**Background**

A consumer brand for baby and toddler toys wants an interactive puppy for children from 6 to 36 months. It crawls across the floor by itself so that a baby follows it, and an older child pulls it along by a cord. A contract maker will produce it under the brand's name. It sells in supermarkets and online, in the cheap to middle range: after safety, cost decides.

**Goals**

- Crawl at 0.1 to 0.25 m/s on hard floors and short-pile rugs.
- Roll behind a toddler with a pull of 2 N or less, without harm to the drive.
- Look alive: legs, head, ears and tail move both when it crawls and when it is pulled.
- Play music, letters and numbers, each started by its own button with 4 N or less. A light shows that it is on.
- Let an adult choose between off, pulling with sound, and crawling, and turn the sound down.
- Survive a child who holds the wheels or the head while it runs.

**Constraints**

- At most 210 mm long, 180 mm wide and 210 mm high without the cord; at most 650 g with batteries.
- A 4.5 V supply from cells sold everywhere, 1.5 W on average, and 5 hours of crawling with music per set. The battery door opens only with a tool.
- EN 71-1 and EN 62115. Whatever a child can grip bears a pull of 90 N for ten seconds. The toy survives drops of 850 mm, with no small parts released and the cells kept in. Moving gaps do not admit a 5 mm rod.
- 100,000 a year.
- The maker is a plastic toy moulder with hand assembly. Side actions in moulds are costly and need a reason. A toy that fails its last check must open again without damage.

## Design

**1. What the brief comes down to**

Three cases size the toy:

- **Crawling.** At 550 g the weight is 5.4 N. With a rolling resistance of a tenth on a rug, wheels of 24 mm radius need 5.4 × 0.1 × 24 = 13 mN m. I allow 50 mN m, to cover the moving figure and small thresholds.
- **Pulling.** 2 N at the wheel rim is 48 mN m, and everything that turns must stay below it.
- **Abuse.** A 90 N pull on a paw, ear, tail or tag is far above any working load, so it sets the pegs and screws.

**2. Wheels carry, legs act**

Legs that really walk lose. A crank of 6.5 mm moves a front paw about 17 mm, so two legs gain some 35 mm a turn. At 0.16 m/s that is nearly five turns a second. A 48 mm wheel gains 151 mm a turn.

So four wheels carry the toy, and the legs are hollow shells outside them:

- A front leg hangs on a crank pin, and its shoulder peg slides in an upright slot. It swings about 10° and lifts 13 mm.
- A rear leg turns at the hip, 32 mm above its axle, and a 5.5 mm crank swings it by 10°.
- Left and right cranks stand half a turn apart.

**3. One axle moves everything**

Separate motors for head and tail would have to run, and draw on the cells, even when the toy is pulled. Instead, an eccentric of 2.6 mm on the front axle works a forked lever on the neck yoke. The eccentric lies 57 mm below the nod axis, which gives 2.6/57, or ±2.6°. A link from the yoke wags the tail. A fixed cam inside the head lifts the ears as the head nods. The axle turns in both modes, so the figure always moves.

**4. Crawl and pull through one ratchet**

With a rigid drive, a child walking at 0.5 m/s would spin the motor at 200 × 117 = 23,000 rpm, against its free 9,400. A plain friction clutch set to slip at 80 mN m would need 80/24 = 3.3 N of pull, over the limit.

A spring-loaded ratchet between the output gear and the axle has two slopes. The 48° flanks drive, and slip at about 80 mN m when the wheels are held. The 10° ramps click over at about 18 mN m in tow, or 0.75 N at the rim. Both are estimates. Friction between 0.1 and 0.3 spreads the slip torque from 54 to 135 mN m. That lies between the need and the stall only on good cells: at 3.8 V the stall is 135 too, and a held motor may stand at 0.5 A without tripping the fuse. The circuit needs a stall cut-off.

**5. Motor and gears**

A 130-size motor stalls at 4.5 V / 984 rad/s × 0.6 A = 2.7 mN m. Four spur stages (8:28, 10:32, 10:32, 11:36) give 117 to 1. With half lost in friction, the axle gets about 160 mN m. Free speed is 80 rpm, or 0.20 m/s; at 50 mN m it is 55 rpm, or 0.14 m/s.

The last gear is 3.2 mm wide with module 0.5. At 135 mN m, the clutch's upper limit, its teeth carry 135/9 = 15 N, or about 15/(3.2 × 0.5 × 0.35) = 27 MPa in acetal. The three compound gears run on 2 mm steel pins.

**6. Cells, and where the mass sits**

Crawling with music draws 0.15 + 0.12 = 0.27 A. AAA cells of about 1 Ah last 3.7 hours, which is too short. Three AA cells of about 2 Ah last 7. They lie side by side in a bay of 45.6 × 55 mm, low between the axles, against the heavy head. The axles stand 76 mm apart. The gearbox sits over the front axle, with the motor across the chest.

**7. A body that closes and opens again**

The body is widest at 55 mm above the floor and narrower at its belly seam at 24 mm. One shell drawn off downward would lock on its core. I split it into left and right halves over a belly pan. The pan carries drive, cells, speaker and two boards.

The wheel bearings are half bores in body and pan. The leg slots, the rear leg channels and the eccentric's fork open downward. The closed body is therefore lowered straight on, and with four screws out it lifts off.

**8. Pegs and necks against 90 N**

- **Rear leg.** The thigh leans on a pad about 11 mm above the hip, and the pull acts 49 mm below it. The hip screw sees 90 × 60/11 = 490 N. Around its 2.9 mm thread the 6.6 mm peg carries 490/27.6 = 18 MPa, against a yield of 42 for ABS.
- **Tag.** A 2 mm steel pin passes through two eyes: 45/3.14 = 14 MPa in shear.
- **Head.** Its floor lies in a groove between two flanges of the yoke. A forced head lands on pads at 3°, and the nylon lever and link bend instead of breaking.

**9. Buttons, light and leads**

Three silicone domes with carbon pills press on a key board behind the right flank. Two LEDs shine through a translucent red polycarbonate collar. All 17 leads stay in the body, so none crosses a moving joint. The main board's six plugs all differ in series or number of ways, because a battery lead in the wrong socket would bypass the 0.5 A fuse.

**Making, at 100,000 a year**

- Shells, legs, wheels, ears, buttons and face inlays: injection moulded ABS, coloured in the mass, so no paint. Main shell walls are 2.8 mm.
- Gears, clutch hub, eccentric and ear cam: moulded acetal. Ratchet disc, axle bush and both links: moulded PA6.
- Collar, neck plate and yoke: moulded PC. Tyres: moulded TPE. Key mat: pressed silicone.
- Axles: headed from 4 mm wire, grooves rolled, flats milled, zinc plated. Front and rear are one part.
- Cell contacts: stamped spring steel, nickel plated. Springs: coiled wire. Four circuit boards: FR4.
- Bought: motor, speaker, switches, screws, pins, clips, carbon pills, cord.

**Assembly**

1. Stake the door nut into the pan. Fit contacts, speaker, switch caps and two boards.
2. Build the gearbox with motor, clutch and axle. Add front wheels and legs, and screw it into the pan, where it also holds the speaker down. Press the crank pins into the rear wheels, and lay in the rear axle. The drive can be run now.
3. Build the head on the neck plate, then add the collar and tag.
4. Lay the right half open side up. Fit buttons, keys, rear leg, tail, head and links. Screw on the left half, which already has its rear leg.
5. Plug in the key and lamp leads, lower the body, and drive four screws.
6. Fit the cells and door, and test every mode.

**Check against the brief**

- Speed: met by calculation, 0.14 to 0.20 m/s on fresh cells. Below (40 + 25)/80 × 4.5 = 3.7 V, a load of 50 mN m pulls it under 0.1 m/s, so worn cells call for a stronger motor or less drag. Weak cells and rugs are to be tested. The rear paws pass less than 3 mm above the floor, the front paws about 3.7 mm and the chest 4 mm, so deep pile will drag.
- Pull: about 0.8 to 1.5 N estimated; to be tested.
- Movement in both modes: met.
- Sounds, light, modes and volume: keys, lamp board, speaker and switches are there; the circuit and its program are to be completed and tested. Button force, about 2 N, to be tested.
- Held wheels or head: clutch, lever and pads are there for it, but the circuit's stall cut-off is still to be added; to be tested, because slip depends on friction.
- Size: met, about 180 × 141 × 183 mm with the ears at mid stroke, and about 160 mm wide with both lifted to their stops. Mass: 550 g is assumed, against 650 g allowed; the pieces' weights are still to be added up.
- Supply: estimated at 4.5 × 0.27 = 1.2 W on average; loud peaks reach 1.8 W. At 50 mN m the motor draws 0.19 A, which makes 1.4 W, too near 1.5 W to call met: the drag must be measured and, if need be, cut. Five hours: to be tested, 7 expected.
- Door opened by tool: met, one captive screw.
- 90 N pull: to be tested. The weak spot is a pull on an ear, which puts an estimated 35 MPa into the yoke. That is under yield but above what ABS bears for long, so the yoke is moulded in polycarbonate, which yields at about 60 MPa, with wider screw pilots. A rear paw forced fore or aft also loads its crank pin hard: 90 × 49/32 = 138 N would bend a moulded pin of 4.4 mm with about 41 MPa, practically yield. So the pin is of steel, 4 mm thick, and pressed 7 mm deep into the wheel. It bears about 55 MPa, and the mouth of its seat 138/(7 × 4) × (1 + 6 × 6/7) = 30 MPa, against a yield of 42 for ABS. The press fit also stretches that seat by 0.06/3.94 = 1.5 % for good, so its creep and cracking must be worked out.
- Drops, small parts, noise and the rest of EN 71-1 and EN 62115: to be tested. The cord's length is not met: it is nearly half a metre and can strangle a baby, so the cord must be made of lengths under 220 mm, the limit of EN 71-1 below 18 months, with links that part at a light pull and are too big for the small-parts cylinder. Their force has to be tested against towing.
- 5 mm rod: the gap between chin and collar stays under about 3.3 mm. The legs miss it: their inner edge stands 41 mm from the middle, but the flank at a front leg's leading edge only about 33 mm. They need a rim that follows the flank. Then gaps at legs, ears and tail are to be gauged.
- Volume: moulded, headed and stamped parts suit it; mould cavities and assembly time are still to be planned.
- Side actions: kept to a few pieces, such as the body halves and the hinge bores in ears, collar, tag and neck plate. The gearbox housing needs one too, because its pad for the speaker's ring stands 9 mm clear of the box's floor. A rib that fills this gap would save it, and is still to be drawn.
- Reopening: met with four screws. With a cemented clamp ring a bad speaker would cost the pan, and the 2.6 mm beside the speaker are too narrow for a 4.4 mm screw post. So two pads on the gearbox hold the ring down, and the gearbox's two screws free it. The pads' draft leaves the ring about 0.05 mm of play, so whether it buzzes at full volume is to be tested.
- Cost: not costed, so open. The many screws are labour for safety and repair; parts, moulds and labour must be priced before release, and screws saved if the price is too high.

The model below still has the one-piece cord, the wide gaps behind the legs and the gap behind the housing's pad. The cord and the legs hold up the release, for the child's sake; the pad's gap holds up only the housing's mould.

design.py (build123d, millimetres) builds the pieces and their assembly, and ends with product, the parts list, where each made piece names the folder of its shop programs. Its other words: bodies: what moves as one, the first standing still; joins: how the copies of a body hold; joints: a tree, each at 0 in the pose drawn; stops: copies that meet at the end of a range; loops: pins that close a linkage; couples: gears, screws, belts and cables; followers: pushed along until they touch; rolls: how it runs on the floor; springs: their two ends; cables: drawn only; order: each copy with the way it comes from, and how far; show: about six seconds of the product at work; along: threaded on before the wire is fixed; bends: pressed aside as the other moves; yearly: how many are made in a year; spec: the ratings, loads, sizes and flows of such a product; turn: leaves its place by turning; drives: what moves each axis. Part 1 of 3:

FILE: design.py
"""Crawl and pull-along puppy: a motor-driven musical floor toy. It faces +x; its left is +y."""

import math
from functools import cache

from build123d import *


UP, DOWN, AHEAD, BACK, LEFT, RIGHT = (Vector(v) for v in ((0, 0, 1), (0, 0, -1), (1, 0, 0), (-1, 0, 0), (0, 1, 0), (0, -1, 0)))

# Mouldings
WALL, RIB, DRAFT, LEAST_DRAFT, PLAY, LEAD = 2.8, 1.8, 0.7, 0.55, 0.15, 0.3
LIP, LIP_HIGH = 1.5, 1.5  # a seam's tongue stands this far inside the skin
SKIRT, SKIN_DRAFT, SKIN_FIT = 3, 0.04, 0.05  # a sculpted skin runs on past its parting, and leans in from it
BIG_SCREW, SMALL_SCREW, BIG_LONG, SMALL_LONG = 2.6, 2.2, 8, 6.5
BIG_PILOT, SMALL_PILOT, BIG_CLEAR, SMALL_CLEAR = 2.05, 1.7, 2.9, 2.5
BIG_BOSS, SMALL_BOSS, SCREW_WELL, SCREW_TUBE, SCREW_FLOOR = 5.2, 4.4, 5.6, 8.2, 1.8
WASHER_HEAD, BOARD, PIN_HOLE, LEAD_D = 8, 1.2, 0.9, 1

# Wheels and axles
WHEEL_R, WHEEL_IN, WHEEL_OUT = 24, 32, 40
FRONT_X, REAR_X = 33, -43
WELL_R, WELL_Y = 25.2, 31.4
TYRE_SEAT, TYRE_RIDGE, TYRE_STRETCH, SPOKES, WHEEL_WEB = 21.5, (0.5, 1.2), 0.45, 6, 2.6
AXLE_D, AXLE_FLAT, AXLE_HALF, AXLE_ROUND, SLIP, PRESS = 4, 1.5, 37, 5.6, 0.06, 0.04  # a 4 mm D shaft that stays round in its middle
CLIP_Y, CLIP = 15.4, (3.2, 7, 0.6)  # DIN 6799 3.2: groove, outside, thickness
HUB_D, HUB_END, HUB_FLANGE, BEARING_Y = 8, 25.3, 10.6, 27  # a wheel's flange runs behind its bearing
FRONT_CRANK, REAR_CRANK, CRANK_PIN, CRANK_LONG, CRANK_PIN_LONG = 6.5, 5.5, 4, 5, 12  # a rear crank pin is of steel, and stands 5 mm out of its wheel
CRANK_SHOULDER, CRANK_HEAD, CRANK_THREAD = (3, 3.2), (4.5, 1.6), 6  # the screw that is a front leg's crank pin
FRONT_PHASE, REAR_PHASE = -30, -90  # of the right cranks; the left ones stand opposite

# Body: side outline (x, z, fullness), cut off at the belly seam and under the collar. Its halves meet in a fine seam down the chest, behind the cord
BODY = ((0, 3, 3.5), (28, 4, 3.5), (48, 16, 3.6), (62, 33, 4.2), (65, 55, 4.4), (62, 82, 3.6), (51, 108, 3.2), (25, 115, 2.9), (0, 103, 2.7), (-20, 97, 2.4),
        (-45, 94, 2.7), (-71.5, 81, 3.8), (-78, 52, 3.9), (-69, 24, 3.5), (-45, 7, 3.5))
BODY_CROWN, BODY_HALF, SEAM_Z = (0, 55), 40, WHEEL_R
NECK_AT, NECK_TILT, NECK_D, NECK_DROP = (29, 0, 88.5), 20, 75, 9
BODY_SCREWS, BODY_JOINT = ((55.5, 62, 26), (-10.5, 91, 19), (-39, 86, 23)), 8  # x, z, and how far right the pilot is cored
PAN_SCREWS, PAN_LUG = ((44.5, 24.5), (-53.2, 23.5)), (5.2, 8.5)

# Legs: outlines about the peg that carries them, and swellings (x, z, reach, reach, rise)
LEG_Y, LEG_WALL, PEG_D, PEG_END, PEG_SHOULDER = 41, 2.8, 4.5, 34.2, 40.4
FRONT_LEG = ((-1, -52, 3), (10.5, -51.5, 3), (21, -50.3, 2.8), (25.3, -46, 2.6), (22.5, -40.5, 2.4), (19, -34, 2.3), (23.5, -22, 2.3), (23, -10, 2.3), (14, 1.5, 2.3), (1, 5, 2.4),
             (-10.5, 0.5, 2.3), (-19.5, -10, 2.3), (-20, -22, 2.3), (-15.5, -33, 2.3), (-14, -43, 2.6), (-11.5, -50.5, 3))
FRONT_LEG_FORM = ((2, -33), 10, ((2, -11, 20, 15, 7), (8, -47, 18, 6, 5)))
REAR_LEG = ((-6, -52.8, 3), (4, -52.6, 3), (12.5, -51, 2.8), (13, -45, 2.6), (8, -39.5, 2.3), (12, -33, 2.3), (21.5, -23, 2.3), (24.5, -8, 2.3), (18, 6.5, 2.3), (-1, 13.5, 2.3),
            (-19, 9.5, 2.3), (-28.5, -4.5, 2.3), (-27.5, -20.5, 2.3), (-26.5, -32.5, 2.3), (-29, -42.5, 2.6), (-21, -48.5, 3))
REAR_LEG_FORM = ((-8, -36), 11, ((-2, -4, 26, 20, 8), (-2, -48, 20, 6, 5)))
FRONT_TOES, REAR_TOES, CREASE = ((14, 20), -50), ((1, 7), -51.5), (1.2, 0.6)
CHANNEL_RIB = 1.5  # it backs the channel's walls where the crank pin stops a forced rear leg
FRONT_ROD, HIP_Z = 38.2, 56  # shoulder peg to crank pin; height of the hip
HIP_PAD, HIP_RIBS = (10, 2.2, 11.6), (-9.3, 6)  # the thigh leans on the pad when its paw is pulled outward
HIP_PEG, HIP_BOSS, HIP_SCREW, HIP_PILOT, HIP_WASHER = 6.6, 9, (2.9, 13), 2.3, (9, 0.8)  # 90 N at the paw is 490 N here: 18 MPa in the peg
REAR_SET, CHANNEL_MOUTH, SLOT_MOUTH = 5.6, (7.4, 4), (48.2, 51.4, 0.8)  # the paw stands ahead of its channel; channel and shoulder slot flare open downward

# Belly pan: how far it draws in (inset, z), and the skid under the chest
PAN = ((-0.3, 27), (0, 24), (1.6, 18), (4.6, 13.7), (7.5, 11.8))
PAN_Z, PAN_WALL = 12.5, 2
PAN_TONGUES = ((53.3, 54.5, -9, 9), (-67.2, -66, -9, 9), (-13, 3, 34.9, 36.1), (-13, 3, -36.1, -34.9))
SKID_D, SKID_Z = 37, 4
TIE_POCKET = (51.8, 1.7, 6.4, 19.5)  # two pockets beside a bar: their back, sides and top; they are blind
GRILLE = ((0, 22), (4.2, 20), (-4.2, 20), (8.4, 14), (-8.4, 14))

# Bay for three AA cells (IEC LR6, up to 14.5 x 50.5), its door and contacts
CELL_D, CELL_LONG, CELL_PITCH, CELL_Z = 14.3, 50.3, 15.1, 22
BAY_X, BAY_WIDE, BAY_HALF, BAY_TOP = -12.2, 45.6, 27.5, 29.4
DOOR_LAP, DOOR_TABS, DOOR_TAB, DOOR_SCREW_X, DOOR_CUP, DOOR_SEAT, DOOR_FLOOR = 1.1, 12, 11, -42, 9.2, 16.7, 1.5
DOOR_THICK, DOOR_TONGUE, TAB_NECK, TAB_REACH = 2.2, 32, 2.5, 3.4  # they stop the cells in a drop of 850 mm
NUT, NUT_RIM = (5.5, 2.4), (8.8, 4, 0.9)  # ISO 4032 M3, and the rim that is staked over it: outside, bore, height
CUP_FLOOR, KEEPER = 1.8, (5.5, 0.4)  # the washer that keeps the door's screw captive
STRIP, CONTACT, TONGUE, TERMINAL_Z = 0.4, 11, 3.2, 34
PRONGS, PRONG, PRONG_ROOT, PRONG_RELIEF, BARB = 6.6, 0.8, 0.8, 0.8, 0.35
CELL_SPRING, CELL_SPRING_FREE = 4.5, 7

# Speaker, boards and switches
SPEAKER_D, SPEAKER_Z, CLAMP_TOP = 28, 6.6, 11.6
CLAMP_PAD = (2.5, 6, 18, 15.2)  # the gearbox's two pads on the clamp ring: their sides, ahead of the axle, their top and their reach
MAIN_AT, MAIN_SIZE, MAIN_HOLES = (-14.5, 0, 36.2), (35, 50), ((-13.5, -21), (13.5, 21))
SWITCH_AT, SWITCH_SIZE, SWITCH_HOLES = (-54.5, 0, 23), (16, 35), ((-4.5, 0), (4, 0))
SWITCH_X, SWITCH_Y, SWITCH_STEP, SWITCH_HIGH, SWITCH_LEVER = -53, 10.5, 2, 4.5, (2, 1.5, 4)
KNOB, KNOB_FLANGE, KNOB_OVERRUN = (4.6, 4.2), (11.6, 7, 1.2), 0.4
KEY_Y, KEY_HOLES, KEY_POST = -13.5, ((-21, 67), (-1, 83), (5.5, 60.6)), (4.2, 5.3)
KEY_TRAVEL, KEY_PRELOAD, KEY_HIGH, MAT = 1, 0.3, 4.4, 1
PILL, PILL_Z = (3, 0.5), KEY_PRELOAD + KEY_TRAVEL - 0.2
KEY_BOARD = ((-28.5, 62.5), (-2.5, 62.5), (1.5, 57), (7.5, 57), (11.5, 64.5), (20.5, 68), (20.5, 80.5), (4, 87), (-28.5, 87))
PLUGS = {"battery": (-11, 14), "motor": (12, -15.5), "speaker": (12, -7), "switches": (-13, -6), "keys": (0, -20.5), "lamp": (5.5, -6.5)}  # on the main board
SWITCH_PADS, KEY_PADS, LAMP_PADS, PLUG_PITCH, PLUG_HIGH = (-5, -9), (-13.3, 64.2), (-3, 0), 2, 8
JST = {"XH": (2.5, 9.8), "PH": (PLUG_PITCH, PLUG_HIGH), "ZH": (1.5, 5.6)}  # pitch and mated height of each series of plugs
PLUG_SERIES = {**dict.fromkeys(PLUGS, "PH"), "battery": "XH", "lamp": "ZH"}
LAMP_AT, LAMP_SIZE, LAMP_HOLES = (22.5, 0, -5.7), (10, 24), ((0, -8.5), (0, 8.5))
PC_PILOT = 1.9  # the small screw's pilot in polycarbonate

# Pebble buttons on the right flank: outline (x, z), and where the stem meets its key
BUTTONS = {
    "Music": (((-20, 75), (-15.5, 78.5), (-12.5, 84.5), (-15, 87.6), (-22, 87.8), (-27.5, 86.9), (-31.2, 84.3), (-31.2, 80.2), (-27, 76)), (-22, 81.5)),
    "Letter": (((-2.5, 61.5), (1, 64), (2, 69.5), (0.5, 75.5), (-6, 77), (-12.5, 74.5), (-14.5, 69), (-10, 63.5)), (-6, 69.5)),
    "Number": (((15, 66), (22, 70), (26.5, 77), (24.5, 82), (18.5, 82.5), (9, 79.5), (5, 73.5), (7.5, 68)), (14.5, 74.5))}
BUTTON_PROUD, BUTTON_RISE, BUTTON_SEAT, BUTTON_FLANGE, BUTTON_WALL = 1.2, 2, 5.6, 0.9, 1.4

# Gearbox: four stages of module 0.5, 117 to 1
MODULE, PRESSURE, SHIFT, BACKLASH, CENTRE_PLAY = 0.5, 20, 0.3, 0.06, 0.1
MOTOR_TEETH, PINION_TEETH, LAST_TEETH, FIRST_TEETH, MIDDLE_TEETH, OUTPUT_TEETH = 8, 10, 11, 28, 32, 36
STAGE_ANGLES = (90, 138, 71, 180)  # from the axle to the third gear, and on to the second, the first and the motor
MOTOR_Y, BOX_FLOOR, BOX_LID, BOX_WALL, BOX_ROOM = -1, 0.8, 12.2, 1.6, 9.6
BOX = ((FRONT_X - 0.8, WHEEL_R - 0.5), (FRONT_X + 0.8, WHEEL_R - 0.5), (34, 36), (29, 52), (24.5, 52), (25, 42.5))
BOX_SCREWS, BOX_FEET, FOOT_Z, FOOT_THICK = ((46, 31), (40.5, 54), (13, 44), (16.5, 30)), ((45.5, -16), (16.2, 22)), 22, 2
LEVELS = ((2.2, 5.4), (5.9, 8.3), (8.8, 11.2))
GEAR_PIN, GEAR_PIN_LONG, GEAR_PIN_Y, GEAR_HUB, THIRD_HUB = 2, 14, -0.2, 4, 2.9
PIN_ROOM = 0.7  # over the length of an ISO 2338 pin, which may be 0.5 longer
MOTOR_D, MOTOR_FLATS, MOTOR_LONG, MOTOR_BOSS, MOTOR_SHAFT, MOTOR_TAGS = 20.1, 15.1, 25, 6.1, 2, 6.6  # 130-size can
PINION_BORE, CRADLE_LONG, STRAP_SCREW, STRAP_THICK = 1.94, 18, (4.2, 10.4), 1.4
JOURNAL, BUSH_FLANGE, BUSH_SLEEVE, OUTPUT_BOSS = 6.4, (9, 1.6), (5.8, 5), (6.4, 3.8)
DOG_D, DOG_THICK, DOG_TOOTH, DOG_FLANK, DOG_RAMP, DOG_TRAVEL = 12, 2, 0.7, 48, 10, 1
DOG_TEETH, DOG_TRACK_R, DOG_TRACK_WIDE, DOG_LAND = 4, 4.7, 2.2, 0.7  # the angles and the land hold on the middle of the teeth's track
CUP_D, DOG_LUGS, DOG_LUG = 15.6, 3, 3  # the dog's lugs slide in the rim of the hub's cup, further out than its teeth bear
CLUTCH_SPRING, CLUTCH_SPRING_FREE = (11.6, 0.8, 8.2), 15.3  # outside, wire, fitted length

# Nod and wag linkage
THROW, THROW_ANGLE, ECCENTRIC_D, HEAD_LINK_Y, TAIL_LINK_Y, LINK_THICK = 2.6, 90, 12, 18.1, 7.6, 2.6
FORK_THICK, FORK_BAR, TINE, TINE_END, TINE_FLARE, FORK_PEGS = 3, (5.6, 3.8), 3.4, 16.8, (2, 3.6), 13.5
TAIL_BOW = (0.74, 12, 2)  # the share of the link that is bowed, its rise and its width
NOD_STOP, NOD_PADS = 3, (29, 4)  # degrees to each side; place and size of the pads that the head lands on
NOD_DROP, NOD_PIN, NOD_HEAD, NOD_LUG_Y, NOD_LEVER, WAG_PEG = 7.5, (3, 32), (5, 1), 13, 26, (0, 50)
YOKE_HEX, YOKE_FLANGE, YOKE_PLATE, SHELF_Z, SHELF_HALF = 9, 23, 2.4, 24, 29
YOKE_GROOVE = WALL + 0.4  # between the two flanges that hold the head's floor

# Collar and bone tag
COLLAR_R, COLLAR_LOW, COLLAR_BELT, COLLAR_HIGH, COLLAR_DECK, STUDS = 40.3, 0.1, 5, 10.9, 2.6, 8
COLLAR_BAND, COLLAR_SLANT, STUD = 38.9, 1.6, (6, 0.9)  # the upper band rises toward the chin, and stays within 5 mm of it through the nod
SPIGOT_R, SPIGOT_LOW, HOOK_R, HOOK_WIDE, DECK_HOLE = 32.3, 4.8, 34.3, 10, 25
COLLAR_BORE, LEDGE_R, LEDGE_Z = 37.1, 35, 1.3
TAG_HINGE, TAG_LUG_Y, TAG_LUG, TAG_PIN, TAG_BARREL = 42.8, 11.3, (7.6, 3.6), (2, 30), 5
TAG_THICK, TAG_LOBES, TAG_LOBE_R, TAG_WAIST, TAG_WALL, CORD_D = 10.4, (12, -9.3, -19.8), 6.5, 16.5, 1.8, 2
TAG_SCREWS, TAG_JOINT, TAG_FLOOR = 10, -2, 1.2
CORD_HANGS, COIL_AT, COIL_TURN, COIL = ((69.5, 0, 45), (69, 0, 28), (70, 2, 16)), (87, 17), 42, (17, 26, 3.3)

# Head, in its own frame: turned to the right about the collar's axis. Half of the seam's outline (y, z, fullness of the face)
HEAD_TURN = 28
HEAD = ((0, 11.2, 3.8), (18, 11.6, 3.8), (36, 13.2, 3.5), (51, 18.5, 3), (54.3, 32, 2.5), (49.5, 49, 2.2), (44, 68, 2.2), (36, 84, 2.1), (20, 94.5, 2.1), (0, 97.5, 2.1))
FACE_CROWN, FACE_HIGH, THROAT_D, HEAD_FLOOR = (0, 58), 41, 72, 6.2
FACE_SWELLS = ((0, 22, 44, 21, 19), (0, 84, 35, 12, -2), (0, 57.7, 11.5, 6.5, 16.2), (0, 48.8, 19, 7, 10.3, 5.6, 4.2), (0, 45.5, 3.6, 4, -2))  # jaw, forehead, muzzle, lip, cleft
FACE_PAIRS = ((19, 65, 15, 13, -4.5), (32, 41, 17, 10, 5.5), (22, 66, 10, 10, 2), (9, 49, 7, 5, 2))  # eye socket, cheek, eyeball, jowl
CLEFT, DIMPLES = ((0, 49, 2, 4, -1.1),), ((18.5, 47, 2.6, 2.6, -1.2), (15.5, 43.5, 2.6, 2.6, -1), (13, 40, 2.4, 3, -1))  # in the outside only
SKULL_CROWN, SKULL_HIGH, SKULL_FULL = (0, 50), 42, 2.4
TUFT, TUFT_INSIDE = ((0, 87, 3.5, 4, 8), (8, 85.5, 3, 3.5, 5.5), (-8, 85.5, 3, 3.5, 5.5)), ((0, 86, 9, 4, 3.5),)
EYE_RIM = ((22, 53.8), (31.5, 51.7), (35, 54), (36, 59), (35.5, 67), (32, 75), (25, 80.3), (17.5, 79.5), (12, 74.7), (10, 68), (10.7, 62), (13.8, 57.2))
# Inlays of the face: outline (y, z), place of the screw, rise
INLAYS = {
    "Eye": (((23, 56.8), (29, 58.6), (31.8, 65.5), (30, 73.3), (24, 78), (17.8, 76.6), (14.6, 69.8), (16.3, 61.8)), (23, 67), 2.2),
    "Brow": (((24.5, 83.3), (28.5, 84), (26.2, 87.3), (22, 89.1), (19, 88.4), (19, 86), (21, 84.2)), (23.3, 86.2), 2),
    "Nose": (((4.3, 55.5), (6.8, 58.4), (4.6, 60.3), (0, 60.7), (-4.6, 60.3), (-6.8, 58.4), (-4.3, 55.5), (0, 53.8)), (0, 57.7), 9),
    "Tongue": (((5, 42.4), (0, 43.4), (-5, 42.4), (-9.8, 40.8), (-9.8, 34.5), (-7, 29.8), (0, 28.3), (7, 29.8), (9.8, 34.5), (9.8, 40.8)), (0, 35.5), 2.6)}
FURROW = ((0, 38.5, 2.6, 7, -0.9),)  # down the middle of the tongue
INLAY_SUNK, INLAY_STUD, INLAY_FLOOR = 1, 4.5, 1.5
NOSE_CORE = ((1.5, 9.5), (0.5, 11))  # the nose's pilot ends in a cone under the dome: diameter and depth
HEAD_SCREWS, HEAD_JOINT = ((41, 27, 29), (34, 60, 23)), 10  # y, z, and how far ahead the pilot is cored

# Ears, in their own frame: x down the ear, y fore and aft, z outward
EAR_AT, EAR_LEAN, EAR_POSE = (31, 75), 35, {1: -3.5, -1: 1.5}
EAR = ((-9, -8, 2.7), (-5, -18, 2.7), (10, -21.5, 2.7), (30, -23, 2.7), (47, -24, 2.7), (57.5, -16, 2.7), (56.5, 0, 2.7), (48, 14.5, 2.7), (33, 14, 2.7), (14, 4.5, 2.7), (-4, 0, 2.7))
EAR_FORM = ((28, -7), 5.8, ((6, -17, 16, 9, 2.5), (17, -9, 7, 14, 1.8), (33, -9, 8, 14, -1.6)))
EAR_RIM = ((-12, 6.6, 0.12), (8, 11.2, 0.22), (26, 10.6, 0.14), (44, 11.3, 0.1), (62, 15, 0.08))  # x, height and twist of the rim
EAR_RANGE = {1: (-12.5, 22), -1: (-17.5, 17)}  # between the ear's stops on the head; the cam works it through part of this
EAR_WALL, EAR_WINDOW = 2.9, (-11.5, 6.5, -22, 0.2)
EAR_BLADE, EAR_BLADE_X, EAR_LUG_X, EAR_TIP, EAR_TIP_R = 3.5, -1.9, -13, (-14, -16.5), 2
EAR_PIN, EAR_PIN_X, EAR_CORED = (3, 28), -21, 14.5
CAM_X, CAM_FOOT, CAM_SLOT, RAMP_ANGLES, RAMP_HALF, RAMP_WIDE = -22, 6, 11.6, {-1: 44, 1: 33}, 5.5, 14.5

# Tail: an egg on a ball, (radius, distance along it)
TAIL_AT, TAIL_TILT, TAIL_LEAN, TAIL_HOLE, TAIL_WALL = (-56.5, 0, 82.5), 10, 40, 23.8, 2  # it wags 12 degrees to each side
TAIL = ((0, -8.5), (6, -6), (8.5, 0), (8.6, 5.5), (10.7, 11), (11.8, 17), (8.5, 24), (0, 27))
TAIL_SHAFT, TAIL_HUB, TAIL_RIBS, TAIL_ARM = 9.5, 12, (12, 24), (PEG_D, 18, 10.1)
TAIL_SCREW, TAIL_JOINT, TAIL_TUBE = 16, 1, 7.4  # along the egg, left of its seam, and the tube that the screw is sunk in


def toward(angle, length=1):
    """A step in the side view: 0 is ahead, 90 is up."""
    return Vector(length * math.cos(math.radians(angle)), 0, length * math.sin(math.radians(angle)))


def bearing(start, end):
    return math.degrees(math.atan2(end.Z - start.Z, end.X - start.X))


def swung(at, angle):
    """A place at a point, turned in the side view."""
    return Pos(at) * Rot(0, -angle, 0)


FRONT_AXLE, REAR_AXLE = Vector(FRONT_X, 0, WHEEL_R), Vector(REAR_X, 0, WHEEL_R)
NECK = Pos(NECK_AT) * Rot(0, NECK_TILT, 0)
SKULL = NECK * Rot(0, 0, -HEAD_TURN)
TAIL_PLACE = Pos(TAIL_AT) * Rot(0, TAIL_TILT, 0)
NOD_AT, TAG_AT = (NECK * Pos(0, 0, -NOD_DROP)).position, (NECK * Pos(TAG_HINGE, 0, COLLAR_BELT)).position
NOD_PEG_AT, WAG_PEG_AT = NOD_AT + BACK * NOD_LEVER, Vector(WAG_PEG[0], 0, WAG_PEG[1])
ECCENTRIC_AT, FORK_PEG_AT = FRONT_AXLE + toward(THROW_ANGLE, THROW), NOD_PEG_AT + DOWN * FORK_PEGS
TAIL_ARM_AT, TAIL_SCREW_AT = (TAIL_PLACE * Pos(0, 0, -TAIL_ARM[1])).position, toward(90 + TAIL_LEAN + TAIL_TILT, TAIL_SCREW)
STAGES = ((OUTPUT_TEETH, LAST_TEETH), (MIDDLE_TEETH, PINION_TEETH), (MIDDLE_TEETH, PINION_TEETH), (FIRST_TEETH, MOTOR_TEETH))
SHAFTS, PHASES = [FRONT_AXLE], [FRONT_PHASE]
for (wheel_teeth, pinion_teeth), stage_angle in zip(STAGES, STAGE_ANGLES):
    SHAFTS.append(SHAFTS[-1] + toward(stage_angle, MODULE * (wheel_teeth + pinion_teeth) / 2 + CENTRE_PLAY))
    PHASES.append(stage_angle + 180 + (180 - (PHASES[-1] - stage_angle) * wheel_teeth) / pinion_teeth)
THIRD_AT, SECOND_AT, FIRST_AT, MOTOR_AT = SHAFTS[1:]
TAG_MIDDLE = (TAG_LOBES[1] + TAG_LOBES[2]) / 2
TAG_POSTS = [(k * TAG_SCREWS, TAG_MIDDLE, TAG_JOINT) for k in (1, -1)]
CLUTCH_END, ECCENTRIC_HALF = LEVELS[0][0] - DOG_THICK - CLUTCH_SPRING[2], HEAD_LINK_Y - CLIP_Y - CLIP[2] - 0.05
STRAP_SCREWS = [MOTOR_AT + Vector(k * STRAP_SCREW[0], MOTOR_Y - MOTOR_LONG, k * STRAP_SCREW[1]) for k in (1, -1)]
CELL_XS = [BAY_X + k * CELL_PITCH for k in (-1, 0, 1)]
CELL_SPRING_LONG = 2 * (BAY_HALF - STRIP) - CELL_LONG
CONTACTS = ((CELL_XS[0], 1), (CELL_XS[2], -1), (BAY_X - CELL_PITCH / 2, -1), (BAY_X + CELL_PITCH / 2, 1))  # two terminals, two links
SWITCHES = ((-SWITCH_Y, 3), (SWITCH_Y, 2))  # off, tow, crawl; quiet, loud


# Round features

def turned(at, way, *profile):
    """A round body on the line from at along way, through (diameter, distance) pairs."""
    points = [(0, 0, profile[0][1]), *((d / 2, 0, z) for d, z in profile), (0, 0, profile[-1][1])]
    return Plane(at, z_dir=way) * Solid.revolve(Face(Wire.make_polygon(points)), 360, Axis.Z)


def drafted(d, length, draft=DRAFT):
    return d + 2 * length * math.tan(math.radians(draft))


def rod(at, way, d, length):
    return turned(at, way, (d, 0), (d, length))


def boss(tip, way, d, length):
    """A post, d across at its tip, that widens toward its root."""
    return turned(tip, way, (d, 0), (drafted(d, length), length))


def socket(mouth, way, d, depth):
    """A short straight hole with a lead-in."""
    return turned(mouth, way, (d + 2 * LEAD, 0), (d, LEAD), (d, depth))


def pilot(mouth, way, d, depth, true_at=3):
    """A drafted hole with a lead-in; d holds at the depth true_at."""
    return turned(mouth, way, (d + 2 * LEAD, 0), *((drafted(d, true_at - z, LEAST_DRAFT), z) for z in (LEAD, depth)))


def screw_well(joint, way, length):
    """The clearance hole and counterbore of a recessed screw, from the joint outward."""
    return turned(joint, way, (BIG_CLEAR, 0), (BIG_CLEAR, SCREW_FLOOR), (SCREW_WELL, SCREW_FLOOR), (drafted(SCREW_WELL, length), length))


def side(y):
    """A sketch plane of the side view; it faces right."""
    return Plane.XZ.offset(-y)


def tapered(plane, corners, length, radius=0, draft=DRAFT):
    """A drafted prism on a plane."""
    outline = Wire.make_polygon(corners)
    face = Face(outline.fillet_2d(radius, outline.vertices()) if radius else outline)
    face = face if face.normal_at().Z > 0 else -face
    return plane * Solid.extrude_taper(face, (0, 0, length), draft)


def oblong(x0, x1, y0, y1):
    return (x0, y0), (x1, y0), (x1, y1), (x0, y1)


def block(x0, x1, y0, y1, z0, z1):
    return Solid.make_box(x1 - x0, y1 - y0, z1 - z0, Plane((x0, y0, z0)))


# Sculpted skins

@cache
def smooth_loop(points, count):
    curve = Edge.make_spline(points, periodic=True)
    return [curve.position_at(k / count) for k in range(count)]


def grown(loop, by):
    """A flat anticlockwise loop, moved outward."""
    return [Vector(p.X, p.Y) + (loop[(j + 1) % len(loop)] - loop[j - 1]).cross(UP).normalized() * by for j, p in enumerate(loop)]


def closed(ring):
    return Wire([Edge.make_spline(ring, periodic=True, parameters=list(range(len(ring) + 1)))])


def swelling(p, x, y, reach_x, reach_y, rise, lip=0, smile=0):
    """A soft bump. With lip it falls off sharply below, along a line that curls up by smile."""
    across, along = (p.X - x) / reach_x, p.Y - y - smile * ((p.X - x) / reach_x) ** 2
    fall = across ** 4 + (along / reach_y if along > 0 else (along / lip) ** 2) ** 2 if lip else across ** 2 + (along / reach_y) ** 2
    return rise * math.exp(-fall)


@cache
def contours(outline, crown, height, swells=(), count=96, steps=28, skirt=SKIRT):
    """Contour lines of a half shell, from under its outline up to its crown. Fullness 2 is an ellipse, 4 nearly square."""
    centre, loop, span = Vector(crown), smooth_loop(outline, count), count // 10
    rim = [Vector(p.X, p.Y) - centre for p in loop]
    eased = [sum((rim[(j + k) % count] for k in range(-span, span + 1)), Vector()) / (2 * span + 1) for j in range(count)]
    rise = lambda p: height + sum(swelling(p, *swell) for swell in swells)
    rings = [[centre + p + (p.normalized() * SKIN_DRAFT + DOWN) * skirt * k / 4 for p in rim] for k in (4, 3, 2, 1)]
    for k in range(steps):
        c, s, ring = math.cos(k / steps * math.pi / 2), math.sin(k / steps * math.pi / 2), []
        for p, q, point in zip(rim, eased, loop):
            full = point.Z or 2.5
            r, h = (x / (c ** full + s ** full) ** (1 / full) for x in (c, s))
            spot = centre + (p * r + q * (1 - r)) * r * (1 - SKIN_DRAFT * height * h / p.length)
            ring.append(spot + UP * h * rise(spot))
        rings.append(ring)
    return rings + [[centre + UP * rise(centre)] * count]


def sunk(rings, depth):
    """The same contours, depth under the skin."""
    if not depth:
        return rings
    count, inner = len(rings[0]), []
    for k, ring in enumerate(rings[:-1]):
        normals = [(ring[(j + 1) % count] - ring[j - 1]).cross(rings[k + 1][j] - rings[max(k - 1, 0)][j]).normalized() for j in range(count)]
        inner.append([p - n * depth for p, n in zip(ring, normals)])
    inner[0] = [Vector(p.X, p.Y, rings[0][0].Z - depth / 2) for p in inner[0]]
    return inner + [[rings[-1][0] - sum(normals, Vector()).normalized() * depth] * count]


def skin(rings):
    """A solid with a smooth skin through its contours."""
    face = Face.make_surface_from_array_of_points([ring + ring[:1] for ring in rings], SKIN_FIT, min_deg=3)
    return Solid(Shell([face, *(Face(Wire([rim])) for rim in face.edges() if rim.is_closed and rim.length > 1)]))


def ruled(*rings):
    return Solid.make_loft([closed(ring) for ring in rings], ruled=True)


def band(loop, outer, inner, z0, z1):
    """The strip between two insets of a loop: a seam's tongue or rebate."""
    prism = lambda inset, more: ruled(*([p + UP * z for p in grown(loop, -inset)] for z in (z0 - more, z1 + more)))
    return prism(outer, 0) - prism(inner, 1)


def past_seam(loop, tongue):
    """What is trimmed off a half shell at z = 0: all but its tongue, or with its rebate."""
    beyond = block(-150, 150, -150, 150, -60, 0)
    return beyond - band(loop, LIP, WALL + 0.8, -LIP_HIGH, 1) if tongue else beyond + band(loop, LIP - PLAY, WALL + 1, -1, LIP_HIGH + PLAY)


def skin_height(solid, point):
    return max(p.Z for p, _ in solid.find_intersection_points(Axis(point, UP)))


@cache
def seat(shell, outline):
    """The slanting plane that lies just under a skin all round an outline, as a function that lifts points onto it."""
    loop = smooth_loop(outline, 12)
    heights = [skin_height(shell(), p) for p in loop]
    middle = sum(loop, Vector()) / len(loop)
    us, vs = [p.X - middle.X for p in loop], [p.Y - middle.Y for p in loop]
    dot = lambda a, b: sum(i * j for i, j in zip(a, b))
    spread = dot(us, us) * dot(vs, vs) - dot(us, vs) ** 2
    du = (dot(us, heights) * dot(vs, vs) - dot(vs, heights) * dot(us, vs)) / spread
    dv = (dot(vs, heights) * dot(us, us) - dot(us, heights) * dot(us, vs)) / spread
    level = min(h - du * p.X - dv * p.Y for p, h in zip(loop, heights))
    return lambda p, up=0: Vector(p.X, p.Y, p.Z + up + level + du * p.X + dv * p.Y)


def sleeve(outline, lift, *steps):
    """A prism of a pebble outline on its seat, through (growth, height) steps."""
    return ruled(*([lift(p, up) for p in grown(smooth_loop(outline, 20), by)] for by, up in steps))


def stem(lift, foot, d, up):
    """A post from its foot to a little above a seat."""
    top, along_x, along_y = (lift(Vector(foot.X + x, foot.Y + y), up) for x, y in ((0, 0), (1, 0), (0, 1)))
    return boss(foot, UP, d, top.Z - foot.Z + 2 * d).split(Plane(top, z_dir=(along_y - top).cross(along_x - top)))


def pebble(outline, lift, crown, rise, up, skirt, swells=()):
    """A dome on a pebble outline, with its rim up above the seat and a skirt under it."""
    return skin([[lift(p, up) for p in ring] for ring in contours(outline, crown, rise, swells, 48, 16, skirt)])


def inset_outline(outline, by):
    return tuple((p.X, p.Y) for p in grown(smooth_loop(outline, 10), -by))


# Body

@cache
def flank(depth=0):
    return skin(sunk(contours(BODY, BODY_CROWN, BODY_HALF), depth))


@cache
def belly_line():
    """The outline of the body at the belly seam, from above."""
    right, middle = Plane.XZ * flank(), Vector(-6, 0, SEAM_Z)
    ways = [Vector(-2 * math.cos(k * math.pi / 24), -math.sin(k * math.pi / 24)) for k in range(25)]
    half = [max((p for p, _ in right.find_intersection_points(Axis(middle, way))), key=way.dot) for way in ways]
    return smooth_loop(tuple((p.X, p.Y) for p in half) + tuple((p.X, -p.Y) for p in half[-2:0:-1]), 64)


@cache
def body_form(depth=0):
    """The right half of the body as a solid, depth under its outside: flank, neck and wheel wells."""
    well = depth * RIB / WALL
    with BuildPart() as form:
        add(Plane.XZ * flank(depth))
        add(NECK * rod((0, 0, 1), DOWN, NECK_D - 2 * depth, NECK_DROP + 1 - depth))
        add(NECK * Rot(LEAST_DRAFT, 0, 0) * block(-99, 99, -99, 99, -0.9 * depth, 99), mode=Mode.SUBTRACT)
        add([boss(axle + RIGHT * (WELL_Y - well), RIGHT, 2 * (WELL_R + well), 15) for axle in (FRONT_AXLE, REAR_AXLE)], mode=Mode.SUBTRACT)
    return form.part


def shoulder_slot(y, width, length):
    """It runs down into the wheel well."""
    top, bottom = WHEEL_R + FRONT_ROD + FRONT_CRANK + 0.1, WHEEL_R + WELL_R - 3
    with BuildSketch(side(y)) as slot:
        with Locations((FRONT_X, (top + bottom) / 2)):
            SlotCenterToCenter(top - bottom, width, rotation=90)
    return extrude(slot.sketch, length, mode=Mode.PRIVATE)


def slot_mouth(y, width, length, more=0):
    """A flared way in through the roof of the wheel well, for the front leg's peg or the head of its screw."""
    low, high, flare = SLOT_MOUTH
    corners = [(FRONT_X + k * (width / 2 + out + more), z) for k, out, z in ((-1, flare, low - more), (1, flare, low - more), (1, 0, high + more), (-1, 0, high + more))]
    return tapered(side(y), corners, length)


def head_way(more=0):
    return slot_mouth(RIB + 1 - WELL_Y, WASHER_HEAD + 0.8, PEG_END + LEAD + RIB + 1 - WELL_Y, more)


def leg_holes():
    return [shoulder_slot(-PEG_END + 1, PEG_D + 0.4, 10), slot_mouth(-PEG_END + 1, PEG_D + 0.2, 10), head_way(), rod((REAR_X, 1 - PEG_END, HIP_Z), RIGHT, HIP_PEG + 0.25, 10)]


def seam_notches(more=0):
    """The neck opening, the collar's key and the tail's socket."""
    return [NECK * rod((0, 0, 1), DOWN, 2 * (SPIGOT_R + PLAY + more), WALL + 2),
            NECK * block(-HOOK_R - more, -SPIGOT_R + 1, -1.1 - more, 2 + more, -WALL - 1, 1),
            rod(TAIL_AT, toward(90 + TAIL_LEAN), TAIL_HOLE + 2 * more, 14)]


def body_half(ribs, holes, tongue):
    """A half of the body as it lies on the right, with the features that both halves share."""
    (lug, lug_high), (pad, pad_high), pad_z = PAN_LUG, HIP_PAD[:2], HIP_Z + HIP_PAD[2]
    with BuildPart() as room:
        add(body_form(WALL))
        add([*ribs, shoulder_slot(-PEG_END - LEAD, PEG_D + 3.4, 5), boss((REAR_X, -PEG_END - LEAD, HIP_Z), RIGHT, HIP_PEG + 4.4, 5),
             *(rod(axle + RIGHT * BEARING_Y, RIGHT, HUB_D + 2 * RIB, 3.5) for axle in (FRONT_AXLE, REAR_AXLE)),
             *(tapered(side(-WELL_Y).reverse(), oblong(x - lug / 2, x + lug / 2, -SEAM_Z - lug_high, 1 - SEAM_Z), WELL_Y - y + lug / 2) for x, y in PAN_SCREWS),
             *(tapered(side(-WELL_Y), oblong(REAR_X + x - RIB / 2, REAR_X + x + RIB / 2, HIP_Z - 11, HIP_Z + 21), 8, draft=-DRAFT) for x in HIP_RIBS),
             *(TAIL_PLACE * tapered(side(-BODY_HALF).reverse(), oblong(-30, TAIL_SHAFT / 2 + 3.5, z - 1.15, z + 1.15), BODY_HALF, draft=LEAST_DRAFT) for z in TAIL_RIBS)], mode=Mode.SUBTRACT)
    with BuildPart() as half:
        add(body_form())
        add(room.part, mode=Mode.SUBTRACT)
        add(Plane.XZ * past_seam(smooth_loop(BODY, 72), tongue), mode=Mode.SUBTRACT)
        add(rod((REAR_X, -BODY_HALF + 2.5, HIP_Z), RIGHT, HIP_BOSS + 1, PEG_SHOULDER - 0.2 - BODY_HALF + 2.5))  # hip bearing
        add(tapered(side(3.5 - BODY_HALF), oblong(REAR_X - pad / 2, REAR_X + pad / 2, pad_z - pad_high / 2, pad_z + pad_high / 2), LEG_Y - 0.2 - BODY_HALF + 3.5))
        add([block(-99, 99, -60, 20, -9, SEAM_Z), block(-99, 99, 0, 20, SEAM_Z, SEAM_Z + 2 * LIP_HIGH)], mode=Mode.SUBTRACT)
        add([*holes, *leg_holes(), *seam_notches(), *pan_tongues(PLAY), TAIL_PLACE * rod((0, 0, -8), DOWN, TAIL_SHAFT + 0.25, 20),
             *(rod(axle + RIGHT * (BEARING_Y - 1), RIGHT, HUB_D + 0.3, 7) for axle in (FRONT_AXLE, REAR_AXLE)),
             *(pilot((x, -y, SEAM_Z), UP, BIG_PILOT, lug_high - 1.2) for x, y in PAN_SCREWS)], mode=Mode.SUBTRACT)
    return half.part


def button_holes(more=0):
    return [Plane.XZ * sleeve(outline, seat(flank, outline), (0.5 + more, -BUTTON_SEAT - 0.5), (0.3 + more, 4)) for outline, _ in BUTTONS.values()]


def make_body_right():
    (tip, post), shoulder = KEY_POST, 0.9 * MAT  # the key board is screwed onto the tips; the shoulders squeeze the mat
    ribs = [*(boss((x, -BODY_JOINT, z), RIGHT, BIG_BOSS, 30) for x, z, _ in BODY_SCREWS),
            *(turned((x, KEY_Y, z), RIGHT, (tip, 0), (tip, shoulder), (post, shoulder), (drafted(post, 28), 28)) for x, z in KEY_HOLES),
            *(Plane.XZ * sleeve(outline, seat(flank, outline), (1.8, -BUTTON_SEAT), (1.9, 3)) for outline, _ in BUTTONS.values())]
    holes = [*(pilot((x, -BODY_JOINT, z), RIGHT, BIG_PILOT, end - BODY_JOINT) for x, z, end in BODY_SCREWS),
             *(pilot((x, KEY_Y, z), RIGHT, SMALL_PILOT, 15) for x, z in KEY_HOLES), *button_holes()]
    with BuildPart() as half:
        add(body_half(ribs, holes, tongue=True))
    return half.part


def make_body_left():
    tubes = [boss((x, BODY_JOINT, z), RIGHT, SCREW_TUBE, 50) for x, z, _ in BODY_SCREWS]
    keeper = boss(NOD_AT + RIGHT * (NOD_PIN[1] / 2 + NOD_HEAD[1] + 0.3), RIGHT, NOD_PIN[0], 25)  # keeps the nod pin in
    with BuildPart() as half:
        add(body_half([*tubes, keeper], [], tongue=False))
        add([boss((x, BODY_JOINT, z), RIGHT, SCREW_TUBE, BODY_JOINT + 2) for x, z, _ in BODY_SCREWS])
        add([screw_well((x, BODY_JOINT, z), RIGHT, 50) for x, z, _ in BODY_SCREWS], mode=Mode.SUBTRACT)
        mirror(about=Plane.XZ, mode=Mode.REPLACE)
    return half.part


# Belly pan and battery bay

def pan_tongues(more=0):
    """With more: the rebates that they stand in, which are open to the inside."""
    span = lambda a, b: (a - more * (11 if a > 0 else 1), b + more * (11 if b < 0 else 1))
    return [tapered(Plane.XY.offset(SEAM_Z - 3.7), oblong(*span(x0, x1), *span(y0, y1)), 3.7 + LIP_HIGH + more, draft=LEAST_DRAFT) for x0, x1, y0, y1 in PAN_TONGUES]


@cache
def pan_form(depth=0):
    """The pan as a solid, depth inside its outside: bowl, skid and wheel wells."""
    line, wall = Edge.make_spline(PAN), depth * RIB / PAN_WALL
    steps = [line.position_at(k / 11) + UP.cross(line.tangent_at(k / 11)) * depth for k in range(12)]
    with BuildPart() as form:
        add(skin([[p + UP * step.Y for p in grown(belly_line(), -step.X)] for step in steps]))
        add(block(-99, 99, -60, 60, 0, PAN_Z + depth), mode=Mode.SUBTRACT)
        add(turned((FRONT_X, 0, 0), UP, (SKID_D - 3 - wall, SKID_Z + wall), (SKID_D - 0.4 - 2 * wall, SKID_Z + 1.3 + wall / 2), (SKID_D - 2 * wall, PAN_Z + 5)))
        add([tapered(Plane.XY.offset(PAN_Z - 1), oblong(x - WELL_R - wall - 0.2, x + WELL_R + wall + 0.2, *sorted((k * (WELL_Y - 0.2 - wall * 1.2), k * 50))), 20)
             for x in (FRONT_X, REAR_X) for k in (1, -1)], mode=Mode.SUBTRACT)
    return form.part


def bay_form(depth=0):
    """The battery bay, grown by depth into its walls and roof."""
    half_x, half_y = BAY_WIDE / 2 + depth + 0.2, BAY_HALF + depth + 0.2
    return tapered(Plane.XY.offset(PAN_Z - 1), oblong(BAY_X - half_x, BAY_X + half_x, -half_y, half_y), BAY_TOP + depth - PAN_Z + 1, draft=LEAST_DRAFT)


def door_outline(more=0):
    with BuildSketch(Plane.XY.offset(PAN_Z)) as outline:
        with Locations((BAY_X, 0)):
            RectangleRounded(BAY_WIDE + 2 * (DOOR_LAP + more), 2 * (BAY_HALF + DOOR_LAP + more), 1)
    return outline.sketch


def door_tongue(more=0):
    """It spreads from the screw's cup to the door's rear edge."""
    root = BAY_X - BAY_WIDE / 2 - DOOR_LAP
    with BuildSketch(Plane.XY.offset(PAN_Z)) as tongue:
        right = [(root + 3, -DOOR_TONGUE / 2), (root, -DOOR_TONGUE / 2), (DOOR_SCREW_X - DOOR_CUP / 2 - 0.2, -DOOR_CUP / 2)]
        Polygon(*right[::-1], *((x, -y) for x, y in right), align=None)
        fillet(tongue.vertices().group_by(Axis.X)[0], 3)
        if more:
            offset(amount=more)
    return tongue.sketch


def pan_recesses(more=0):
    """What opens downward: the door's seat, its tongue, tabs and cup, and the screw wells."""
    front = BAY_X + BAY_WIDE / 2
    return [extrude(door_outline(0.2 + more), RIB + more, both=True, mode=Mode.PRIVATE), extrude(door_tongue(0.2 + more), DOOR_THICK + more, both=True, mode=Mode.PRIVATE),
            boss((DOOR_SCREW_X, 0, DOOR_SEAT + more), DOWN, DOOR_CUP + 0.4 + 2 * more, 6),
            *(block(front - 1, front + RIB + 0.3, k * DOOR_TABS - DOOR_TAB / 2 - 0.3 - more, k * DOOR_TABS + DOOR_TAB / 2 + 0.3 + more, PAN_Z - 1, PAN_Z + 4.6 + more) for k in (1, -1)),
            *(boss((x, k * y, SEAM_Z - SCREW_FLOOR + more), DOWN, SCREW_WELL + 2 * more, 14) for x, y in PAN_SCREWS for k in (1, -1))]


def tie_pockets(more=0):
    back, inner, outer, top = TIE_POCKET
    return [tapered(Plane.XY.offset(PAN_Z - 1), oblong(back - more, back + 10, *sorted((k * (inner - more), k * (outer + more)))), top + more - PAN_Z + 1) for k in (1, -1)]


def nut_rim(outside, bore, high):
    foot = (DOOR_SCREW_X, 0, DOOR_SEAT + DOOR_FLOOR + NUT[1] + 0.1)
    return rod(foot, UP, outside, high) - rod(foot, UP, bore, high)


def make_belly_pan():
    """The rim of the nut's pocket is heat staked over the nut."""
    with BuildPart() as pan:
        add(pan_moulding())
        add(nut_rim(*NUT_RIM))
    return pan.part


@cache
def pan_moulding():
    top, (foot_x, foot_y) = BAY_TOP + RIB, BOX_FEET[1]
    board_posts = [(MAIN_AT[0] + k * x, y, MAIN_AT[2]) for x, y in MAIN_HOLES for k in (1, -1)]
    switch_posts = [(SWITCH_AT[0] + x, y, SWITCH_AT[2]) for x, y in SWITCH_HOLES]
    with BuildPart() as room:
        add(pan_form(PAN_WALL))
        add([*(boss((x, k * y, SEAM_Z), DOWN, SCREW_TUBE, 12) for x, y in PAN_SCREWS for k in (1, -1)),
             *(boss((x, y, FOOT_Z), DOWN, BIG_BOSS, 9) for x, y in BOX_FEET), *(boss(at, DOWN, SMALL_BOSS, 10) for at in switch_posts),
             turned((DOOR_SCREW_X, 0, 0), UP, (DOOR_CUP + 4, PAN_Z), (DOOR_CUP + 3.8, DOOR_SEAT + DOOR_FLOOR), (DOOR_CUP, DOOR_SEAT + DOOR_FLOOR),
                    (DOOR_CUP - 0.1, DOOR_SEAT + DOOR_FLOOR + NUT[1] + 0.1)),
             extrude(door_tongue(0.4 + RIB), DOOR_THICK + RIB, mode=Mode.PRIVATE),
             tapered(Plane.XY.offset(PAN_Z), oblong(BAY_X + BAY_WIDE / 2 + 1, foot_x, foot_y - 1.2, foot_y + 1.2), FOOT_Z - PAN_Z - 1),
             *(tapered(Plane.XY.offset(PAN_Z), oblong(axle.X - HUB_D / 2 - RIB, axle.X + HUB_D / 2 + RIB, *sorted((k * (BEARING_Y - 0.1), k * WELL_Y))), SEAM_Z - PAN_Z)
               for axle in (FRONT_AXLE, REAR_AXLE) for k in (1, -1)),
             *tie_pockets(RIB), rod((FRONT_X, 0, SKID_Z), UP, SKID_D, SPEAKER_Z - SKID_Z) - rod((FRONT_X, 0, SKID_Z), UP, SPEAKER_D - 4, 9)], mode=Mode.SUBTRACT)
    with BuildPart() as pan:
        add(pan_form())
        add(room.part, mode=Mode.SUBTRACT)
        add(block(-99, 99, -60, 60, SEAM_Z, 40), mode=Mode.SUBTRACT)
        add([*pan_tongues(), bay_form(RIB) - block(-99, 99, -60, 60, 0, PAN_Z + 1), *(boss(at, DOWN, SMALL_BOSS, MAIN_AT[2] - top + 0.5) for at in board_posts)])
        dividers = [tapered(Plane.XY.offset(BAY_TOP + 0.5).reverse(), oblong(x - 0.8, x + 0.8, -23, 23), 5.4, draft=2) for x in (BAY_X - CELL_PITCH / 2, BAY_X + CELL_PITCH / 2)]
        add([bay_form().cut(*dividers), *pan_recesses(), *tie_pockets(), rod((DOOR_SCREW_X, 0, DOOR_SEAT), UP, 3.4, 3),
             *(rod((x, k * y, SEAM_Z), DOWN, BIG_CLEAR, 3) for x, y in PAN_SCREWS for k in (1, -1)),
             *(rod(axle + way * (BEARING_Y - 1), way, HUB_D + 0.3, 7) for axle in (FRONT_AXLE, REAR_AXLE) for way in (LEFT, RIGHT)),
             *(pilot((x, y, FOOT_Z), DOWN, BIG_PILOT, 7) for x, y in BOX_FEET), *(pilot(at, DOWN, SMALL_PILOT, 7) for at in switch_posts),
             *(pilot(at, DOWN, SMALL_PILOT, 5.9) for at in board_posts[::2]),
             *(block(x - PRONGS / 2 - 0.05, x + PRONGS / 2 + 0.05, *sorted((k * (BAY_HALF - 1), k * BAY_HALF)), BAY_TOP - 1, top + 1) for x, k in CONTACTS)], mode=Mode.SUBTRACT)
        with BuildSketch(Plane.XY.offset(DOOR_SEAT + DOOR_FLOOR)):  # pocket for an ISO 4032 M3 nut
            with Locations((DOOR_SCREW_X, 0)):
                RegularPolygon((NUT[0] + 0.1) / 2, 6, major_radius=False)
        extrude(amount=3, mode=Mode.SUBTRACT)
        with BuildSketch(Plane.XY.offset(SKID_Z - 1)):  # speaker grille
            for x, length in GRILLE:
                with Locations((FRONT_X + x, 0)):
                    SlotOverall(length, 2.2, rotation=90)
        extrude(amount=RIB + 1.5, mode=Mode.SUBTRACT)
        with BuildSketch(Plane.XY.offset(PAN_Z - 1)):  # switch slots
            for y, ways in SWITCHES:
                with Locations((SWITCH_X, y)):
                    RectangleRounded(KNOB[1] + 0.4, KNOB[0] + SWITCH_STEP * (ways - 1) + 2 * KNOB_OVERRUN, 0.6)
        extrude(amount=PAN_WALL + 2, mode=Mode.SUBTRACT)
    return pan.part

def make_battery_door():
    edge = BAY_X + BAY_WIDE / 2 + DOOR_LAP
    with BuildPart() as door:
        extrude(door_outline(), RIB)
        extrude(door_outline(-DOOR_LAP - 0.8), DOOR_THICK)  # the cells lie on this field
        extrude(door_tongue(), DOOR_THICK)
        add(boss((DOOR_SCREW_X, 0, DOOR_SEAT), DOWN, DOOR_CUP - 0.2, DOOR_SEAT - PAN_Z - 1))
        add(turned((DOOR_SCREW_X, 0, 0), UP, (6.3, PAN_Z), (6.1, DOOR_SEAT - CUP_FLOOR), (3.1, DOOR_SEAT - CUP_FLOOR), (3.1, DOOR_SEAT)), mode=Mode.SUBTRACT)
        add(rod((DOOR_SCREW_X, 0, DOOR_SEAT), DOWN, KEEPER[0] + 0.2, KEEPER[1]), mode=Mode.SUBTRACT)
        with BuildSketch(side(DOOR_TABS), side(-DOOR_TABS)):  # tabs that hook over the pan's floor
            Polygon((edge - TAB_NECK - 1.2, PAN_Z + 1), (edge, PAN_Z + 1), (edge, PAN_Z + PAN_WALL + 0.1), (edge + TAB_REACH, PAN_Z + PAN_WALL + 0.1),
                    (edge + TAB_REACH, PAN_Z + 3.4), (edge, PAN_Z + 4.1), (edge - TAB_NECK + 0.5, PAN_Z + 4.1), align=None)
        extrude(amount=DOOR_TAB / 2, both=True)
    return door.part


def contact_outline(link):
    """A cell contact, flat, about the cells' axis, as corners and their radii. Two barbed prongs snap through the bay's roof, beside the solder tongue."""
    roof, outer, inner = BAY_TOP - CELL_Z, PRONGS / 2, PRONGS / 2 - PRONG
    catch, wide, shoulder = roof + RIB + 0.05, (CONTACT + CELL_PITCH * link) / 2, outer + PRONG_RELIEF
    right = [(wide, -CONTACT / 2, 2), (wide, roof, 0.5), (shoulder, roof, 0.5), (shoulder, PRONG_ROOT, 0.3), (outer, PRONG_ROOT, 0.3), (outer, catch, 0), (outer + BARB, catch, 0),
             (outer - 0.2, catch + 1.4, 0), (inner, catch + 1.4, 0.3), (inner, PRONG_ROOT, 0.3)]
    if not link:
        right += [(TONGUE / 2, PRONG_ROOT, 0.3), (TONGUE / 2, catch + 4.5, 0.5)]
    return right + [(-x, y, r) for x, y, r in right[::-1]]


def contact(link):
    corners = contact_outline(link)
    with BuildPart() as plate:
        with BuildSketch() as blank:
            Polygon(*(c[:2] for c in corners), align=None)
            for radius in (2, 0.5, 0.3):
                fillet([v for v in blank.vertices() if any(r == radius and math.dist((x, y), (v.X, v.Y)) < 0.01 for x, y, r in corners)], radius)
            if not link:
                with Locations((0, TERMINAL_Z - CELL_Z)):
                    Circle(0.5, mode=Mode.SUBTRACT)  # for the lead
        extrude(amount=STRIP)
    return plate.part


def make_contact_link():
    return contact(True)


def make_contact_terminal():
    return contact(False)


def coil(outer, wire, length):
    with BuildPart() as spring:
        with BuildSketch():
            Circle(outer / 2)
            Circle(outer / 2 - wire, mode=Mode.SUBTRACT)
        extrude(amount=length)
    return spring.part


def make_cell_spring():
    return coil(CELL_SPRING, STRIP, CELL_SPRING_LONG)


def make_speaker_clamp():
    """A ring that holds the speaker by its rim. The gearbox's pads hold it down."""
    low, high = SPEAKER_Z + 1.1, CLAMP_TOP
    bore = lambda z: (SKID_D - 2 * RIB - 0.4 * (PAN_Z + 5 - z) / (PAN_Z + 5 - SKID_Z - 1.3 - RIB / 2)) / 2 - PLAY
    with BuildPart() as clamp:
        with BuildSketch(Plane.XZ):
            Polygon((12.2, low), (SPEAKER_D / 2 + 0.1, low), (SPEAKER_D / 2 + PLAY, low - 0.9), (bore(low) - LEAD, low - 0.9), (bore(low), low), (bore(high), high),
                    (bore(high) - 1.4, high), (bore(high) - 1.6, low + 1.4), (12.2, low + 1.4), align=None)
        revolve(axis=Axis.Z)
    return clamp.part


def make_switch_cap():
    long, wide, thick = KNOB_FLANGE
    lever_end = SWITCH_AT[2] - SWITCH_HIGH - SWITCH_LEVER[2] - PAN_Z - PAN_WALL
    with BuildPart() as cap:
        with BuildSketch(Plane.XY.offset(PLAY)):
            RectangleRounded(wide, long, 1)
        extrude(amount=thick)
        with BuildSketch(Plane.XY.offset(PLAY)):
            RectangleRounded(KNOB[1], KNOB[0], 0.6)
        extrude(amount=-PAN_WALL - 1.2, taper=1)
        with BuildSketch(Plane.XY.offset(thick)):
            Rectangle(KNOB[1], KNOB[0])
        extrude(amount=2.5)
        with BuildSketch(Plane.XY.offset(lever_end - 0.1)):
            Rectangle(SWITCH_LEVER[1] + 0.1, SWITCH_LEVER[0] + 0.1)
        extrude(amount=5, taper=-DRAFT, mode=Mode.SUBTRACT)
    return cap.part


# Buttons, key mat and boards

def button(name):
    """Drawn with z outward from the flank."""
    outline, (x, z) = BUTTONS[name]
    lift, foot = seat(flank, outline), KEY_HIGH - KEY_PRELOAD - KEY_Y
    with BuildPart() as cap:
        add(pebble(outline, lift, (x, z), BUTTON_RISE, BUTTON_PROUD, BUTTON_PROUD + BUTTON_SEAT + 0.5))
        add(sleeve(outline, lift, (BUTTON_FLANGE + 0.3, -BUTTON_SEAT - 1.3), (BUTTON_FLANGE + 0.25, -BUTTON_SEAT)))
        add(sleeve(outline, lift, (0.25 - BUTTON_WALL, -BUTTON_SEAT - 2), (0.1 - BUTTON_WALL, -BUTTON_SEAT / 2), (-BUTTON_WALL, BUTTON_PROUD - 0.2)), mode=Mode.SUBTRACT)
        add(stem(lift, Vector(x, z, foot), 3.6, BUTTON_PROUD + 0.5))
    return cap.part


def make_music_button():
    return button("Music")


def make_letter_button():
    return button("Letter")


def make_number_button():
    return button("Number")


def board(corners, holes, pins=()):
    with BuildPart() as laminate:
        with BuildSketch():
            Polygon(*corners, align=None)
            with Locations(*holes):
                Circle(SMALL_CLEAR / 2, mode=Mode.SUBTRACT)
            for pin in pins:
                with Locations(pin):
                    Circle(PIN_HOLE / 2, mode=Mode.SUBTRACT)
        extrude(amount=BOARD)
    return laminate.part


def clipped(size, corner=2):
    x, y = size[0] / 2, size[1] / 2
    return (corner - x, -y), (x - corner, -y), (x, corner - y), (x, y - corner), (x - corner, y), (corner - x, y), (-x, y - corner), (-x, corner - y)


def make_main_board():
    return board(clipped(MAIN_SIZE, 1), MAIN_HOLES)


def make_switch_board():
    return board(clipped(SWITCH_SIZE), SWITCH_HOLES, [(SWITCH_X - SWITCH_AT[0], y + pin) for y, ways in SWITCHES for pin in switch_pins(ways)])


def make_key_board():
    return board(KEY_BOARD, KEY_HOLES)


def make_lamp_board():
    return board(clipped(LAMP_SIZE), LAMP_HOLES)


def make_key_mat():
    """Three collapsing domes, each moulded onto a carbon pill that stands over its pads."""
    with BuildPart() as mat:
        with BuildSketch() as sheet:
            Polygon(*KEY_BOARD, align=None)
            fillet(sheet.vertices(), 2)
            with Locations(*KEY_HOLES):
                Circle(KEY_POST[0] / 2 + 0.05, mode=Mode.SUBTRACT)
            with Locations((KEY_PADS[0], KEY_PADS[1] - 1.6)):  # clears the leads' solder joints
                RectangleRounded(4 * PLUG_PITCH + 0.6, 6, 0.8, mode=Mode.SUBTRACT)
        extrude(amount=MAT)
        for _, at in BUTTONS.values():
            add(turned(at, UP, (9.6, MAT), (5.6, KEY_HIGH - 1.2), (5.4, KEY_HIGH)))
            add(turned(at, UP, (8.2, 0), (8, MAT), (4.4, KEY_HIGH - 1.4)) - turned(at, UP, (PILL[0], PILL_Z + PILL[1]), (3.8, KEY_HIGH)), mode=Mode.SUBTRACT)
    return mat.part


# Legs: drawn about their pegs, with z outward

@cache
def leg_skin(front, depth=0):
    return skin(sunk(contours(*((FRONT_LEG, *FRONT_LEG_FORM) if front else (REAR_LEG, *REAR_LEG_FORM))), depth))


def sole_notch(more=0):
    """The rear crank pin passes through it as the body is lowered onto the pan."""
    half, top = CHANNEL_MOUTH[0] / 2 + more, WHEEL_OUT + CRANK_LONG + 0.5 - LEG_Y + more
    return Rot(0, 0, -REAR_SET) * tapered(Plane.XY.offset(-1), oblong(-half, half, -60, WHEEL_R - HIP_Z - 14), top + 1, draft=3)
